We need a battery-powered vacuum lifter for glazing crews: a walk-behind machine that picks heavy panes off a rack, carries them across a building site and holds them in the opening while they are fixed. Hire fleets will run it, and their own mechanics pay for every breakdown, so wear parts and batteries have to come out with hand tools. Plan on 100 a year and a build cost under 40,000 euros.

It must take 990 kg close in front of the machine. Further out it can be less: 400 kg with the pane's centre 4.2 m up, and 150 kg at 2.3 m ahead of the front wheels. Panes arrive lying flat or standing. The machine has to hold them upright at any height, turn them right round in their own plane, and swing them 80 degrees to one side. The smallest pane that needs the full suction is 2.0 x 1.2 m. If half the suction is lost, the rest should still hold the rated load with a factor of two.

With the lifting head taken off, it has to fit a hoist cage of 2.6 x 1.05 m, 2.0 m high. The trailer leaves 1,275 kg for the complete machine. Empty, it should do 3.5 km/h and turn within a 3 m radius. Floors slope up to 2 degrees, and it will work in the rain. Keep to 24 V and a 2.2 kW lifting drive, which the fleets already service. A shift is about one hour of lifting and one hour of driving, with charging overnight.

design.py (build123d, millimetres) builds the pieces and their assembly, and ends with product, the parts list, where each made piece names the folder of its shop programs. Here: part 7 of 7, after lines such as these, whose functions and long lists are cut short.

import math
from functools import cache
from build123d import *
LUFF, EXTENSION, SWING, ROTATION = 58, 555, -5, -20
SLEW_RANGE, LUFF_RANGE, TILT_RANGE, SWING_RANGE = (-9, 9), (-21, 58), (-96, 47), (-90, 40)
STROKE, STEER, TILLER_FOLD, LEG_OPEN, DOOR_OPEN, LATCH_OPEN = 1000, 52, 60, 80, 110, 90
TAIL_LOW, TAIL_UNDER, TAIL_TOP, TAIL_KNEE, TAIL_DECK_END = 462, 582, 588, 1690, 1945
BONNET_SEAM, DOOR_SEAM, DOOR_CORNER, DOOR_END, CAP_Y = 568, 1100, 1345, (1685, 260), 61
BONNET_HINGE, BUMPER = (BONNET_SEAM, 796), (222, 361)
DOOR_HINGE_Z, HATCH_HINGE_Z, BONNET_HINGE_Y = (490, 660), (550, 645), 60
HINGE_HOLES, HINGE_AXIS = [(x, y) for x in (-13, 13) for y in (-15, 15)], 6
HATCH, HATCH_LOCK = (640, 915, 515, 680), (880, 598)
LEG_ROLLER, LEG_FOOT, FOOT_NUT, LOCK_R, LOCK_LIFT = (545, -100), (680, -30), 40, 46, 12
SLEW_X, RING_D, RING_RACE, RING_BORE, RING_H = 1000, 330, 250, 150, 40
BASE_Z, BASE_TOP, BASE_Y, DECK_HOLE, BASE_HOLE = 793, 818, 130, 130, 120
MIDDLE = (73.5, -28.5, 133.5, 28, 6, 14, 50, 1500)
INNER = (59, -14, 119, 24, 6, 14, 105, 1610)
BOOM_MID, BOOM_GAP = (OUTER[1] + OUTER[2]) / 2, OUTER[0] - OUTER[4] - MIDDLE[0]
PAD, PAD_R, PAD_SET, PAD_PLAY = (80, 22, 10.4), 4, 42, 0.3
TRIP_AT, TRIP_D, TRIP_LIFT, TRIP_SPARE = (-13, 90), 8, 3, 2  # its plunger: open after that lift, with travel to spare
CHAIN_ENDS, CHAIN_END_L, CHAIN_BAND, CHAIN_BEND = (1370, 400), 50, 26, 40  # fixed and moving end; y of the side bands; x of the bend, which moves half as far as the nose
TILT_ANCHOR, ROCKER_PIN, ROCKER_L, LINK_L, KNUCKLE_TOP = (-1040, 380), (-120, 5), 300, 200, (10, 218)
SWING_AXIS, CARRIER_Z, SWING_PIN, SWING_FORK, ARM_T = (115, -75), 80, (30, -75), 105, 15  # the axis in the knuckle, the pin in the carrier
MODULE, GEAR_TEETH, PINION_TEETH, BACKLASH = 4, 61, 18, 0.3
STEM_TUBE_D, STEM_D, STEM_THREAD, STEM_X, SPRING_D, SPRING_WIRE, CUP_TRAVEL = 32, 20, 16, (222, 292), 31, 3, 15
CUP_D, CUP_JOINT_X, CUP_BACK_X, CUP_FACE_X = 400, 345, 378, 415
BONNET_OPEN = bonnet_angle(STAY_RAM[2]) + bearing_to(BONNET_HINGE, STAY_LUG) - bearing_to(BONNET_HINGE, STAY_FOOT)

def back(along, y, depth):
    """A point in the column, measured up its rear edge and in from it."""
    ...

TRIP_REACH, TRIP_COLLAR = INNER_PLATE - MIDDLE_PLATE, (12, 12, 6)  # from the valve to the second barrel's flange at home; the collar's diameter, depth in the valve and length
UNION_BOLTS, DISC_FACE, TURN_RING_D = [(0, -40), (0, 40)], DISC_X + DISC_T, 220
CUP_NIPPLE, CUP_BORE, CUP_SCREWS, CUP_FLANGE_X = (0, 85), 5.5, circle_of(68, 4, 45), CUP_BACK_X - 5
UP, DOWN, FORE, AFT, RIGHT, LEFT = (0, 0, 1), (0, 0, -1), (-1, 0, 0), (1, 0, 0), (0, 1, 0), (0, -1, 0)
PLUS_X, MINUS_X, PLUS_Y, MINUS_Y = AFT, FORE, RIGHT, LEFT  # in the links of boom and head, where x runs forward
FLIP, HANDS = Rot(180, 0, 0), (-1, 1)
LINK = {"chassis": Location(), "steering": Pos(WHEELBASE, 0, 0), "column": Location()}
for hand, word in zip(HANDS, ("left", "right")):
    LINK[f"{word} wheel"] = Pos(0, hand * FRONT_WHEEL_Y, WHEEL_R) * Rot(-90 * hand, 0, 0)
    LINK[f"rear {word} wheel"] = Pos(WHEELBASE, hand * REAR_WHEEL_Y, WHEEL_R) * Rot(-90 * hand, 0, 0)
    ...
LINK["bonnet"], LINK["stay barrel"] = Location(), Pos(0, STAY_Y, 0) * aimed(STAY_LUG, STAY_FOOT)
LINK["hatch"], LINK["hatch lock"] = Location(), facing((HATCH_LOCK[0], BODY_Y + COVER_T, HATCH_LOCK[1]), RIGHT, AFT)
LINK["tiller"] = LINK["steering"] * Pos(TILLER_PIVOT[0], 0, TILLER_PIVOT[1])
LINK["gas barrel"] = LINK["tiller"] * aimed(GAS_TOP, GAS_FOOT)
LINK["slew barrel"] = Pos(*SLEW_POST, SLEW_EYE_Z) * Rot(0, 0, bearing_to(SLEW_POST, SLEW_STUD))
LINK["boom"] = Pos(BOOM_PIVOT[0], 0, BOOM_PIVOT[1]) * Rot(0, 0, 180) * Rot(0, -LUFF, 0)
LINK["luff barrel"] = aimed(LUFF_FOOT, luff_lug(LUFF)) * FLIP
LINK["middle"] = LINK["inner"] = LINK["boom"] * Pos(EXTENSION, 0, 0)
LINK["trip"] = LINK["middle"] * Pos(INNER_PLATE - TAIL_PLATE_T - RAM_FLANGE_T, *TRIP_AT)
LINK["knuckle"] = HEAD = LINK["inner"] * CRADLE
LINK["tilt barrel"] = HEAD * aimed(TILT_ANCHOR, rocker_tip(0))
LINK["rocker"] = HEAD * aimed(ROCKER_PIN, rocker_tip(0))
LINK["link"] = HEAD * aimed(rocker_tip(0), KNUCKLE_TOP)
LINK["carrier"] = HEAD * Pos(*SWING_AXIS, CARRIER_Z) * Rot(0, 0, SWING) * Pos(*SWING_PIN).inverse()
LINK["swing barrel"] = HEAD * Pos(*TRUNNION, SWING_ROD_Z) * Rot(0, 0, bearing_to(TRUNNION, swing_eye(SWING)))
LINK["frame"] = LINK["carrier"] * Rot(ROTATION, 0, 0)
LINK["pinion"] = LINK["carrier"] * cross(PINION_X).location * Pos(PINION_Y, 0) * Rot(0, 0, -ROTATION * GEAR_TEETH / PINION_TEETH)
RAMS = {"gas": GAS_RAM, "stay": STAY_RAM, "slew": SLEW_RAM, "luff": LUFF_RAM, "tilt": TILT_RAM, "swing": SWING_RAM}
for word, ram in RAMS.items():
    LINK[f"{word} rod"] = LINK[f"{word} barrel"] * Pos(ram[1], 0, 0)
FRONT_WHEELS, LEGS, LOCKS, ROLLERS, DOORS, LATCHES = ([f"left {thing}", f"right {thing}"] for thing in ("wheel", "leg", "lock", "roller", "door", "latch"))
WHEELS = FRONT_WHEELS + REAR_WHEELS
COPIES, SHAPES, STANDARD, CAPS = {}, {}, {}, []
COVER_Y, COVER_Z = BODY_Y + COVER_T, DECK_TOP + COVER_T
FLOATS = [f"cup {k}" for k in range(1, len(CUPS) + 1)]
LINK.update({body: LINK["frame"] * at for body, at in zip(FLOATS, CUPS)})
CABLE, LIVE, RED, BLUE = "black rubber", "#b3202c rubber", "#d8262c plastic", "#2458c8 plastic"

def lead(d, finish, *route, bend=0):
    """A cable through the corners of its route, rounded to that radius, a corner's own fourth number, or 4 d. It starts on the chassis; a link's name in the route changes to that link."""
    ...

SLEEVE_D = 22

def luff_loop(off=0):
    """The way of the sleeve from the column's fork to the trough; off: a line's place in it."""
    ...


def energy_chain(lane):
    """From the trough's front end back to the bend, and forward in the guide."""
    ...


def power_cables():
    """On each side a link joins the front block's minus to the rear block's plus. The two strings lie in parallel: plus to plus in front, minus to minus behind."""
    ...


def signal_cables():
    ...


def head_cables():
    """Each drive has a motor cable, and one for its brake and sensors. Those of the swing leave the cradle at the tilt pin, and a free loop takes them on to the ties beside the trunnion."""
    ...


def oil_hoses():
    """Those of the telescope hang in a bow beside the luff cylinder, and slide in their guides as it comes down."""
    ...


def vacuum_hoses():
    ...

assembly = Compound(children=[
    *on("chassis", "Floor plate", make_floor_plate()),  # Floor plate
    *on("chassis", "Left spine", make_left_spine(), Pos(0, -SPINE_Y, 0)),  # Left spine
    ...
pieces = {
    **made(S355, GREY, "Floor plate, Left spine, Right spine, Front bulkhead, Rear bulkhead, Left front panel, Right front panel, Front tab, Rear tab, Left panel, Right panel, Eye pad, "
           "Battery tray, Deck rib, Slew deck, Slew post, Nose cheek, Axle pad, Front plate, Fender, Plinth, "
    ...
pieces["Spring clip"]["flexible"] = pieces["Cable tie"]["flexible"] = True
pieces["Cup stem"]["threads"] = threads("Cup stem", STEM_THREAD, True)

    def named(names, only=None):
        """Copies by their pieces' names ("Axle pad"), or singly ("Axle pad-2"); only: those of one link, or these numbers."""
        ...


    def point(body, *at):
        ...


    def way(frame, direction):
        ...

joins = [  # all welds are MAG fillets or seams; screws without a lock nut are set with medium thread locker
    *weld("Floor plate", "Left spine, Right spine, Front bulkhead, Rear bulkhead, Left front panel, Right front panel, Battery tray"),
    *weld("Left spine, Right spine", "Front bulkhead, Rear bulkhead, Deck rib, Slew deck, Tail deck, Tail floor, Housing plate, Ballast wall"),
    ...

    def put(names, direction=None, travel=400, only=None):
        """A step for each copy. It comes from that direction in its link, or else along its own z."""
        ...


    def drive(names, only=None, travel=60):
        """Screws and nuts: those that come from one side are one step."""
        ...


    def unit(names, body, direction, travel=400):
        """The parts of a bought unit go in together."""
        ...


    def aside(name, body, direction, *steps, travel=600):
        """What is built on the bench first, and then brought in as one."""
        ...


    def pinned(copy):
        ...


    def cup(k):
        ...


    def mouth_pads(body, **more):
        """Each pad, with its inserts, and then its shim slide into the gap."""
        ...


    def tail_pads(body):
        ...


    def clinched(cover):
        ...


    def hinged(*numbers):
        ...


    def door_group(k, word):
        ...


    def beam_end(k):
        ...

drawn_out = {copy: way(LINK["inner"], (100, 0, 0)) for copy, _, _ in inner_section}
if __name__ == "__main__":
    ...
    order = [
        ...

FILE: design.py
        # the side covers slide on, and off again for a change of batteries
        *aside("left cover", "chassis", LEFT, clinched("Left cover")),
        *aside("right cover", "chassis", RIGHT, clinched("Right cover"), aside("hatch", "chassis", RIGHT, clinched("Hatch")), hinged(5, 6), unit("Hatch lock, Lock core", "hatch", RIGHT), drive("Panel nut", "hatch"), put("Lock cam", DOWN), drive("Cam screw")),
        *drive("Cover screw, Roof screw"),
        # the boom is nested on the bench
        *aside("boom", "boom", UP,
               put("Outer left, Outer right", MINUS_Y), put("Pivot lug-1, Trough bracket", MINUS_Y), put("Pivot lug-2, Pivot tube", PLUS_Y), put("Outer left collar", PLUS_Y), put("Outer right collar", MINUS_Y),
               put("Boom saddle, Luff lug", DOWN), put("Tie lug, Tail frame", UP), put("Boom keeper, Large bush, Grease nipple", only="boom"),
               aside("middle section", "boom", PLUS_X,
                     put("Middle left, Middle right, Middle right collar", MINUS_Y), put("Middle left collar", PLUS_Y), put("Middle tail", MINUS_X), tail_pads("middle"),
                     aside("inner section", "boom", PLUS_X, put("Inner left, Inner right, Nose plate-1", MINUS_Y), put("Nose plate-2", PLUS_Y), put("Nose cap", PLUS_X), put("Inner tail, Inner sill", MINUS_X), tail_pads("inner"),
                           unit("Second barrel, Second extension rod", "boom", MINUS_X, 1200), drive("Barrel bolt, Wire anchor", "inner"), put("Port block", MINUS_X, 70), travel=1500),
                     mouth_pads("middle", aside=drawn_out), drive("Rod nut"), put("Transfer tube", travel=40),
                     unit("Extension barrel, First extension rod", "boom", MINUS_X, 1200), drive("Barrel bolt", "middle"),
                     unit("Sequence valve, Trip plunger", "boom", MINUS_X, 120), drive("Sequence valve screw"), travel=1000),
               mouth_pads("boom"), pinned("Anchor pin-1"), put("Holding valve, Boom sensor", MINUS_X), drive("Valve screw, Sensor screw", "boom"), put("Hose elbow", travel=30),
               put("Chain trough", UP, 60), put("Line clamp", DOWN, 60, "boom"), drive("Trough screw"), put("Chain end", travel=60, only="boom"), drive("Chain end screw", "boom")),
        *pinned("Main pin-1"),
        *unit("Luff cylinder, Luff rod", "column", FORE, 700), *pinned("Main pin-2"), *pinned("Luff pin-1"),
        # the head is built aside and pinned to the boom's nose
        *aside("head", "boom", PLUS_X,
               put("Cradle cheek-1, Cradle tray, Cradle back, Cradle tie, Cradle cheek-2", PLUS_Y), put("Guide bracket", MINUS_Y), put("Chain guide", DOWN, 30), drive("Guide screw"), put("Cradle edging", MINUS_X, 10),
               put("Cradle keeper, Vacuum lamp"), [step for k, out in ((3, MINUS_Y), (4, PLUS_Y), (5, PLUS_Y)) for step in put(f"Line clamp-{k}", out, 30)], drive("Vacuum lamp screw, Line clamp screw", travel=30),
               put("Chain end", travel=60, only="inner"), drive("Chain end screw", "inner"),
               aside("driver box", "boom", UP, put("Driver box"), put("Cable gland", only="inner"), drive("Standoff", "inner"), put("Driver board, Head fuses"), drive("Board screw, Head fuse screw", "inner"),
                     put("Driver lid"), drive("Lid screw", "inner")), drive("Box foot screw", "inner", 100),
               put("Vacuum gauge", travel=40), put("Vacuum alarm", travel=40), drive("Alarm screw"),
               aside("rocker", "boom", UP, put("Head tube-1", UP), put("Rocker arm-1", MINUS_Y), put("Rocker arm-2", PLUS_Y), put("Small bush, Grease nipple, Link keeper", only="rocker")), pinned("Cradle pin-2"),
               aside("knuckle", "boom", PLUS_X, put("Head tube-2", UP), put("Knuckle plate-1", MINUS_Y), put("Knuckle web, Knuckle plate-2", PLUS_Y), put("Swing bracket, Knuckle foot", PLUS_X),
                     put("Swing tube, Swing rib, Trunnion plate", UP), put("Small bush, Large bush, Grease nipple", travel=60, only="knuckle"), put("Link bush", travel=25, only="knuckle")), pinned("Cradle pin-1"),
               aside("link", "link", UP, put("Link plate-1, Link web, Link plate-2", PLUS_Y), put("Link bush, Link keeper", only="link")), pinned("Link pin-1"),
               unit("Tilt actuator, Tilt rod", "boom", UP), pinned("Cradle pin-3"), pinned("Rocker pin-1"),
               aside("rotation drive", "carrier", PLUS_X, put("Drive disc, Guard post, Gear guard", PLUS_X), put("Upper arm, Lower arm", MINUS_X), put("Eye boss, Eye bush, Link keeper", only="carrier"),
                     unit("Turn outer ring, Turn inner ring", "carrier", PLUS_X), drive("Turn ring bolt"), unit("Worm gearbox, Rotation motor, Gearbox shaft", "carrier", MINUS_X), drive("Gearbox screw"),
                     put("Pinion, Pinion cap"), drive("Pinion screw"), put("Ring gear, Gear cover", PLUS_X), drive("Gear cover screw"), unit("Union stator, Union rotor", "carrier", MINUS_X), drive("Union screw"),
                     aside("hub", "frame", PLUS_X, put("Hub disc, Hub socket, Hub cross", PLUS_X)), drive("Hub bolt", travel=150)), pinned("Swing pin-1"),
               unit("Swing actuator, Swing rod", "swing barrel", MINUS_X), drive("Trunnion screw, Long trunnion screw"), pinned("Clevis pin-1"), [{"put": [copy], "in_place": "tied"} for copy, _, _ in named("Cable tie")]),
        *pinned("Cradle pin-4"), *pinned("Cradle pin-5"),
        *beam_end(1), *beam_end(2), *drive("Star knob, Long star knob, Arm stop bolt", travel=100), *drive("Arm stop nut"), *put("Arm plug", travel=20), *[step for k in range(1, 7) for step in cup(k)],
        # tiller, ballast and the last covers
        *aside("tiller", "tiller", UP, put("Tiller tube"), put("Tiller sleeve"), put("Gas lug", AFT), put("Gas hood", UP, 40), put("Cable gland", only="tiller"), unit("Tiller head, Belly button, Thumb throttle", "tiller", UP), drive("Tiller screw")), *pinned("Tiller pin-1"),
        *unit("Gas spring barrel-1, Gas spring rod-1", "tiller", AFT), *put("Gas spacer", AFT), *drive("Gas foot bolt, Gas top bolt", travel=120), *drive("Gas nut"),
        *put("Stay nut-1"), *unit("Gas spring barrel-2, Gas spring rod-2", "chassis", UP), *drive("Stay bolt-1"),
        *put("Ballast plate, Long ballast plate", AFT, 600), *aside("ballast pin", "chassis", LEFT, put("Ballast pin head"), put("Ballast pin grip"), put("Ballast pin", RIGHT)), *put("Spring clip", UP, 60),
        *unit("Lamp tower, Lamp lens", "column", LEFT), *drive("Lamp screw"),
        *aside("button box", "column", RIGHT, put("Button box"), put("Stop button, Key switch"), drive("Panel nut", "column")), *drive("Box screw"),
        *put("Slew guard", RIGHT), *aside("brow", "chassis", FORE, clinched("Brow")), *drive("Brow screw"), *aside("bonnet", "chassis", (-1, 0, 1), clinched("Bonnet"), put("Bonnet lug", DOWN), put("Stay nut-2", travel=20), put("Door handle-3"), drive("Handle screw", "bonnet", 20)),
        *door_group(1, "Left"), *door_group(2, "Right"),
        *hinged(1, 2, 3, 4, 7, 8),
        *drive("Stay bolt-2"),  # with the bonnet raised
        *[step for k, link in enumerate(LATCHES, 1) for step in unit(f"Latch anchor-{k}, Latch arm-{k}", link, UP, 60)], *drive("Anchor screw"),
    ]

    def joint(name, kind, parent, child, axis, travel=None, at=(0, 0, 0), **more):
        """Placed in the child's own frame."""
        return {"name": name, "type": kind, "on": parent, "moves": child, "at": point(child, *at), "axis": way(LINK[child], axis), **({"range": list(travel)} if travel else {}), **more}

    def ram_joints(word, parent, axis):
        closed, drawn, opened = RAMS[word]
        return [joint(f"{word} barrel", "hinge", parent, f"{word} barrel", axis), joint(f"{word} rod", "slide", f"{word} barrel", f"{word} rod", PLUS_X, (closed - drawn, opened - drawn))]

    def loop(first, second, axis, at=(0, 0, 0)):
        return {"between": [first, second], "at": point(first, *at), "axis": way(LINK[first], axis)}

    def less(travel, drawn):
        return [v - drawn for v in travel]

    product = {
        "name": "Glazing robot, 990 kg, with telescopic boom and vacuum head",
        "yearly": 100,
        "pieces": pieces,
        "bodies": {body: [copy for name in COPIES for copy, _, _ in named(name, body)] for body in LINK},
        "joins": joins,
        "joints": [
            joint("left wheel", "hinge", "chassis", "left wheel", UP), joint("right wheel", "hinge", "chassis", "right wheel", DOWN),
            joint("steering", "hinge", "chassis", "steering", UP, (-STEER, STEER), (0, 0, TAIL_TOP), holds_by="hand"),
            joint("rear left wheel", "hinge", "steering", "rear left wheel", UP), joint("rear right wheel", "hinge", "steering", "rear right wheel", DOWN),
            joint("tiller", "hinge", "steering", "tiller", RIGHT, (0, TILLER_FOLD), holds_by="hand"), *ram_joints("gas", "tiller", RIGHT),
            *[joint(lock_link, "slide", "chassis", lock_link, UP, (0, LOCK_LIFT), holds_by="hand") for lock_link in LOCKS],
            *[joint(LEGS[k], "hinge", "chassis", LEGS[k], (DOWN, UP)[k], (0, LEG_OPEN), after={LOCKS[k]: LOCK_LIFT}, holds_by=[f"Plunger pin-{k + 1}", f"Leg quadrant-{k + 1}"]) for k in (0, 1)],
            *[joint(roller, "hinge", link, roller, UP) for link, roller in zip(LEGS, ROLLERS)],
            *[joint(DOORS[k], "hinge", "chassis", DOORS[k], (DOWN, UP)[k], (0, DOOR_OPEN), (DOOR_SEAM, HANDS[k] * (COVER_Y + HINGE_AXIS), DOOR_HINGE_Z[0]), after={LATCHES[k]: LATCH_OPEN},
                    holds_by=[f"Hinge leaf-{2 * k + 1}", f"Hinge-{2 * k + 1}"]) for k in (0, 1)],
            *[joint(link, "hinge", "chassis", link, PLUS_Y, (0, LATCH_OPEN), holds_by=[f"Latch arm-{k}", f"Latch keeper-{k}"]) for k, link in enumerate(LATCHES, 1)],
            joint("bonnet", "hinge", "chassis", "bonnet", RIGHT, (0, BONNET_OPEN), (BONNET_HINGE[0], 0, BONNET_HINGE[1]), holds_by=["Gas spring rod-2", "Gas spring barrel-2"]), *ram_joints("stay", "bonnet", RIGHT),
            joint("hatch", "hinge", "chassis", "hatch", UP, (0, DOOR_OPEN), (HATCH[0], COVER_Y + HINGE_AXIS, HATCH_HINGE_Z[0]), after={"hatch lock": 90}, holds_by=["Lock cam-1", "Right cover-1"]),
            joint("hatch lock", "hinge", "hatch", "hatch lock", UP, (0, 90), holds_by=["Lock core-1", "Hatch lock-1"]),
            joint("slew", "hinge", "chassis", "column", UP, SLEW_RANGE, (SLEW_X, 0, BASE_Z - 20)), *ram_joints("slew", "chassis", UP),
            joint("luff", "hinge", "column", "boom", MINUS_Y, less(LUFF_RANGE, LUFF)), *ram_joints("luff", "column", PLUS_Y),

            joint("first extension", "slide", "boom", "middle", PLUS_X, less((0, STROKE), EXTENSION), (MIDDLE[6] + PAD_SET, 0, BOOM_MID)),
            joint("second extension", "slide", "middle", "inner", PLUS_X, (0, STROKE), (INNER[6] + PAD_SET, 0, BOOM_MID), after={"first extension": STROKE - EXTENSION}),
            joint("trip", "slide", "middle", "trip", PLUS_X, (-TRIP_SPARE, TRIP_LIFT), (-TRIP_REACH - 4, 0, 0)),
            joint("tilt", "hinge", "inner", "knuckle", MINUS_Y, TILT_RANGE), *ram_joints("tilt", "inner", PLUS_Y),
            joint("rocker", "hinge", "inner", "rocker", MINUS_Y), joint("link", "hinge", "rocker", "link", MINUS_Y),
            joint("swing", "hinge", "knuckle", "carrier", UP, less(SWING_RANGE, SWING), (*SWING_PIN, 0)), *ram_joints("swing", "knuckle", UP),
            joint("rotation", "hinge", "carrier", "frame", PLUS_X, at=(DISC_FACE + 16, 0, 0)), joint("pinion", "hinge", "carrier", "pinion", UP, at=(0, 0, -70)),
            *[joint(body, "slide", "frame", body, PLUS_X, (-CUP_TRAVEL, 0), (STEM_X[1], 0, 0)) for body in FLOATS],
        ],
        "loops": [loop("gas rod", "steering", PLUS_Y), loop("stay rod", "chassis", PLUS_Y), loop("slew rod", "column", UP), loop("luff rod", "boom", PLUS_Y), loop("tilt rod", "rocker", PLUS_Y),
                  loop("link", "knuckle", PLUS_Y, (LINK_L, 0, 0)), loop("swing rod", "carrier", UP)],
        "springs": [{"copy": f"Stem spring-{k}", "from": ["frame", point(body, STEM_X[1], 0, 0)], "to": [body, point(body, CUP_JOINT_X, 0, 0)]} for k, body in enumerate(FLOATS, 1)],
        "couples": [{"follows": "pinion", "drive": "rotation", "ratio": -GEAR_TEETH / PINION_TEETH, "between": ["Pinion-1", "Ring gear-1"]}],
        "followers": [{"joint": "trip", "between": ["Trip plunger-1", "Second barrel-1"], "toward": 1}],
        "stops": [
            *[{"joint": "trip", "at": at, "between": ["Trip plunger-1", "Sequence valve-1"]} for at in (-TRIP_SPARE, TRIP_LIFT)],
            *[{"joint": "steering", "at": hand * STEER, "between": ["Steering arm-1", f"Steering stop-{k}"]} for k, hand in enumerate(HANDS, 1)],
            *[{"joint": "tiller", "at": at, "between": ["Tiller tube-1", f"Tiller stop-{k}"]} for k, at in enumerate((0, TILLER_FOLD), 1)],
            {"joint": "bonnet", "at": 0, "between": ["Bonnet-1", "Bumper-1"]}, {"joint": "bonnet", "at": BONNET_OPEN, "between": ["Gas spring rod-2", "Gas spring barrel-2"]},
            *[{"joint": link, "at": at, "between": [f"Latch arm-{k}", f"Latch {piece}-{k}"]} for k, link in enumerate(LATCHES, 1) for at, piece in ((0, "keeper"), (LATCH_OPEN, "anchor"))],
            *[{"joint": link, "at": at, "between": [f"Leg quadrant-{k}", "Front bulkhead-1"]} for k, link in enumerate(LEGS, 1) for at in (0, LEG_OPEN)],
            *[{"joint": link, "at": at, "between": [f"Plunger pin-{k}", f"Plunger body-{k}"]} for k, link in enumerate(LOCKS, 1) for at in (0, LOCK_LIFT)],
            *[{"joint": link, "at": at, "between": [f"Hinge leaf-{k}", f"Hinge-{k}"]} for link, k in zip([*DOORS, "hatch"], (1, 3, 5)) for at in (0, DOOR_OPEN)],
            *[{"joint": "hatch lock", "at": at, "between": ["Lock core-1", "Hatch lock-1"]} for at in (0, 90)],
            *[{"joint": "first extension", "at": at, "between": ["Extension barrel-1", "First extension rod-1"]} for at in less((0, STROKE), EXTENSION)],
            *[{"joint": "second extension", "at": at, "between": ["Second barrel-1", "Second extension rod-1"]} for at in (0, STROKE)],
            *[{"joint": body, "at": at, "between": [f"{piece}-{k}", f"Stem tube-{k}"]} for k, body in enumerate(FLOATS, 1) for at, piece in ((-CUP_TRAVEL, "Cup joint"), (0, "Cup stem"))],
        ],
        "rolls": {"along": list(FORE), "wheels": [[link, f"Tyre-{k}"] for k, link in enumerate(WHEELS, 1)]},
        # Cylinders: rated at 250 bar and peak at 280, less 5% for friction. Luff: 119 kN on its 455 mm lever with the boom level; the lever is 360 at both ends.
        # Telescope: one valve section works both stages in turn through the sequence valve, the first out first and in last, so one length tells where both stand. The ratings are the pull; the push is 37.8 and 29.8 kN.
        # Travel: 180 N m a wheel at 115 A, 450 at 286 A; above 70 A the pump is kept still. The controller ramps at 1 m/s2 and holds a laden machine to 1.5 km/h; the brake alone stops it at 1.05 m/s2.
        # Rotation: teeth, key and self-locking worm hold the frame, with nothing between them that can slip. They bear 3.4 kN m at rest, which is 990 kg hanging 200 mm off the axis
        #   with a factor of 1.75. The driver's cut-off spares the gears when the motor stalls.
        "drives": [
            *[{"joint": link, "by": ["Transaxle-1", f"Drive hub-{k}"], "rated": 180, "peak": 450, "speed": 280, "brake": True} for k, link in enumerate(FRONT_WHEELS, 1)],
            {"joint": "slew", "by": ["Slew cylinder-1", "Slew rod-1"], "rated": 2400, "peak": 2700, "speed": 2, "brake": True},
            {"joint": "luff", "by": ["Luff cylinder-1", "Luff rod-1"], "rated": 54000, "peak": 60500, "speed": 2.9, "brake": True},
            {"joint": "first extension", "by": ["First extension rod-1", "Extension barrel-1"], "rated": 26100, "peak": 29200, "speed": 70, "brake": True},
            {"joint": "second extension", "by": ["Second extension rod-1", "Second barrel-1"], "rated": 18200, "peak": 20400, "speed": 80, "brake": True},
            {"joint": "tilt", "by": ["Tilt actuator-1", "Tilt rod-1"], "rated": 6000, "peak": 7000, "speed": 2, "brake": True},
            {"joint": "swing", "by": ["Swing actuator-1", "Swing rod-1"], "rated": 4600, "peak": 5350, "speed": 1.8, "brake": True},
            {"joint": "rotation", "by": ["Worm gearbox-1", "Gearbox shaft-1"], "rated": 750, "peak": 1000, "speed": 9, "brake": True},
        ],
        # 990 kg holds with the boom drawn in. The load limiter keeps at least 25% in hand against tipping: fully out, 170 kg level and 450 kg raised.
        #   It reads luff pressures, boom angle and length, slew, tilt, swing and both stabilizers; with a stabilizer folded it allows half the load beside the boom.
        #   Above 750 N m on the rotation, by the load cell at its worm, it stops lifting, tilting upright and turning further.
        "tools": [{"on": "Hub cross-1", "at": point("frame", CUP_FACE_X, 0, 0), "payload_kg": 990}],
        # Rails. Battery: two strings of two 12 V blocks in parallel, 24 V 310 Ah, plus from the front right post through the isolator and the 250 A main fuse; the charger feeds it through its own 40 A fuse.
        #   Minus returns to the motor controller and to the fuse box's bar. The mains earth goes from the charger to a screw of its own in the spine, on bare metal.
        #   Drive rail, 24 V 200 A: main contactor to the motor controller (35 mm2). Head rail, 24 V 50 A: main contactor, its own fuse and the head's fuse block (2 x 6 mm2); from there 20 A to each driver board (2 x 2.5 mm2).
        #   Control rail, 24 V 15 A: fuse box to the control board (2 x 2.5 mm2). The key switches on its logic, sensors and CAN; while a pane hangs the board holds itself on.
        #   The board makes 5 V 0.5 A, and the SAFE rail, 24 V 7 A, behind its two stop relays.
        # Motors. Pump, 2.2 kW 120 A: controller P+ and P- (35 mm2). Travel, 2 kW 115 A: controller M1 and M2 (25 mm2); its brake and speed sensor: the controller's signal plug.
        #   Tilt and swing, 14 A, and rotation, 12 A, each cut off at 16 A: driver boards 1 to 3, motor plug (2 x 2.5 mm2); brakes, potentiometers, end switches, encoder and the worm's load cell: their brake plugs.
        #   Vacuum pump, 3 A: control board, pump plug. Seven valve coils, 0.8 A each: valve plug. Contactor coil and mirror contact, and the motor controller's interlock: contactor plug.
        #   Release and reversing valve of a circuit, 0.2 A each and in parallel: the red and the blue plug, each with its own cable. One controller switches the plus from SAFE and the other the minus; the line is read back.
        # Inputs. Two vacuum switches and two stabilizer switches: switch plug. Axle load and slew stroke: sensor plug. The receiver's stop contacts: radio plug.
        #   Stop button, key switch, two luff pressures and the lamp tower: column plug. Vacuum gauges and vacuum lamps: the vacuum alarm, which runs on its own cell if the power fails.
        #   Tiller switch: the motor controller's signal plug. It sees the tube only in the driving range; upright, fully down or with its cable broken, travel from the tiller is cut and the brake applies.
        #   CAN with 24 V: radio receiver and motor controller; tiller head; boom sensor, driver boards and vacuum alarm.
        # Stop. The button's or the receiver's two contacts drop both force-guided relays: the valves centre, the contactor opens drive and head rails, the interlock stops the motor controller,
        #   and the brakes apply. The relays pull in again only on the key's start, and only if both, and the contactor, are read as open. The vacuum pump and all warnings stay live.
        #   Without any power the release valves stay shut, the reversing valves rest on suction, and the check valves and tanks keep the pane.
        "cables": [*power_cables(), *signal_cables(), *head_cables(), *oil_hoses(), *vacuum_hoses(),
                   lead(SLEEVE_D, CABLE, "column", back(489, 6, 14), *luff_loop()),  # a textile sleeve round the head's cable and hoses
                   *[lead(10, CABLE, *energy_chain(CHAIN_BAND * hand), bend=54) for hand in HANDS]],
        "order": order,
        "show": [
            {"move": {"luff": -50, "tilt": -8, "swing": -SWING, "rotation": -ROTATION, "first extension": -400}, "seconds": 2},
            {"move": {"roll": 500}, "seconds": 1},
            {"move": {"luff": -25, "tilt": -33, "first extension": STROKE - EXTENSION, "rotation": 110}, "seconds": 2},
            {"move": {"second extension": 700}, "seconds": 1},
            {"move": {"slew": 8, "swing": -45}, "seconds": 1},
        ],
        "spec": {"grams": 1275000, "volts": 24, "watts": 2200,
                 "flows": [{"of": "air", "in": point(FLOATS[0], CUP_BACK_X + 12, *CUP_NIPPLE), "out": point(FLOATS[0], CUP_BACK_X - 12, *CUP_NIPPLE), "bore": 5}]},  # from under a cup into its hose
    }
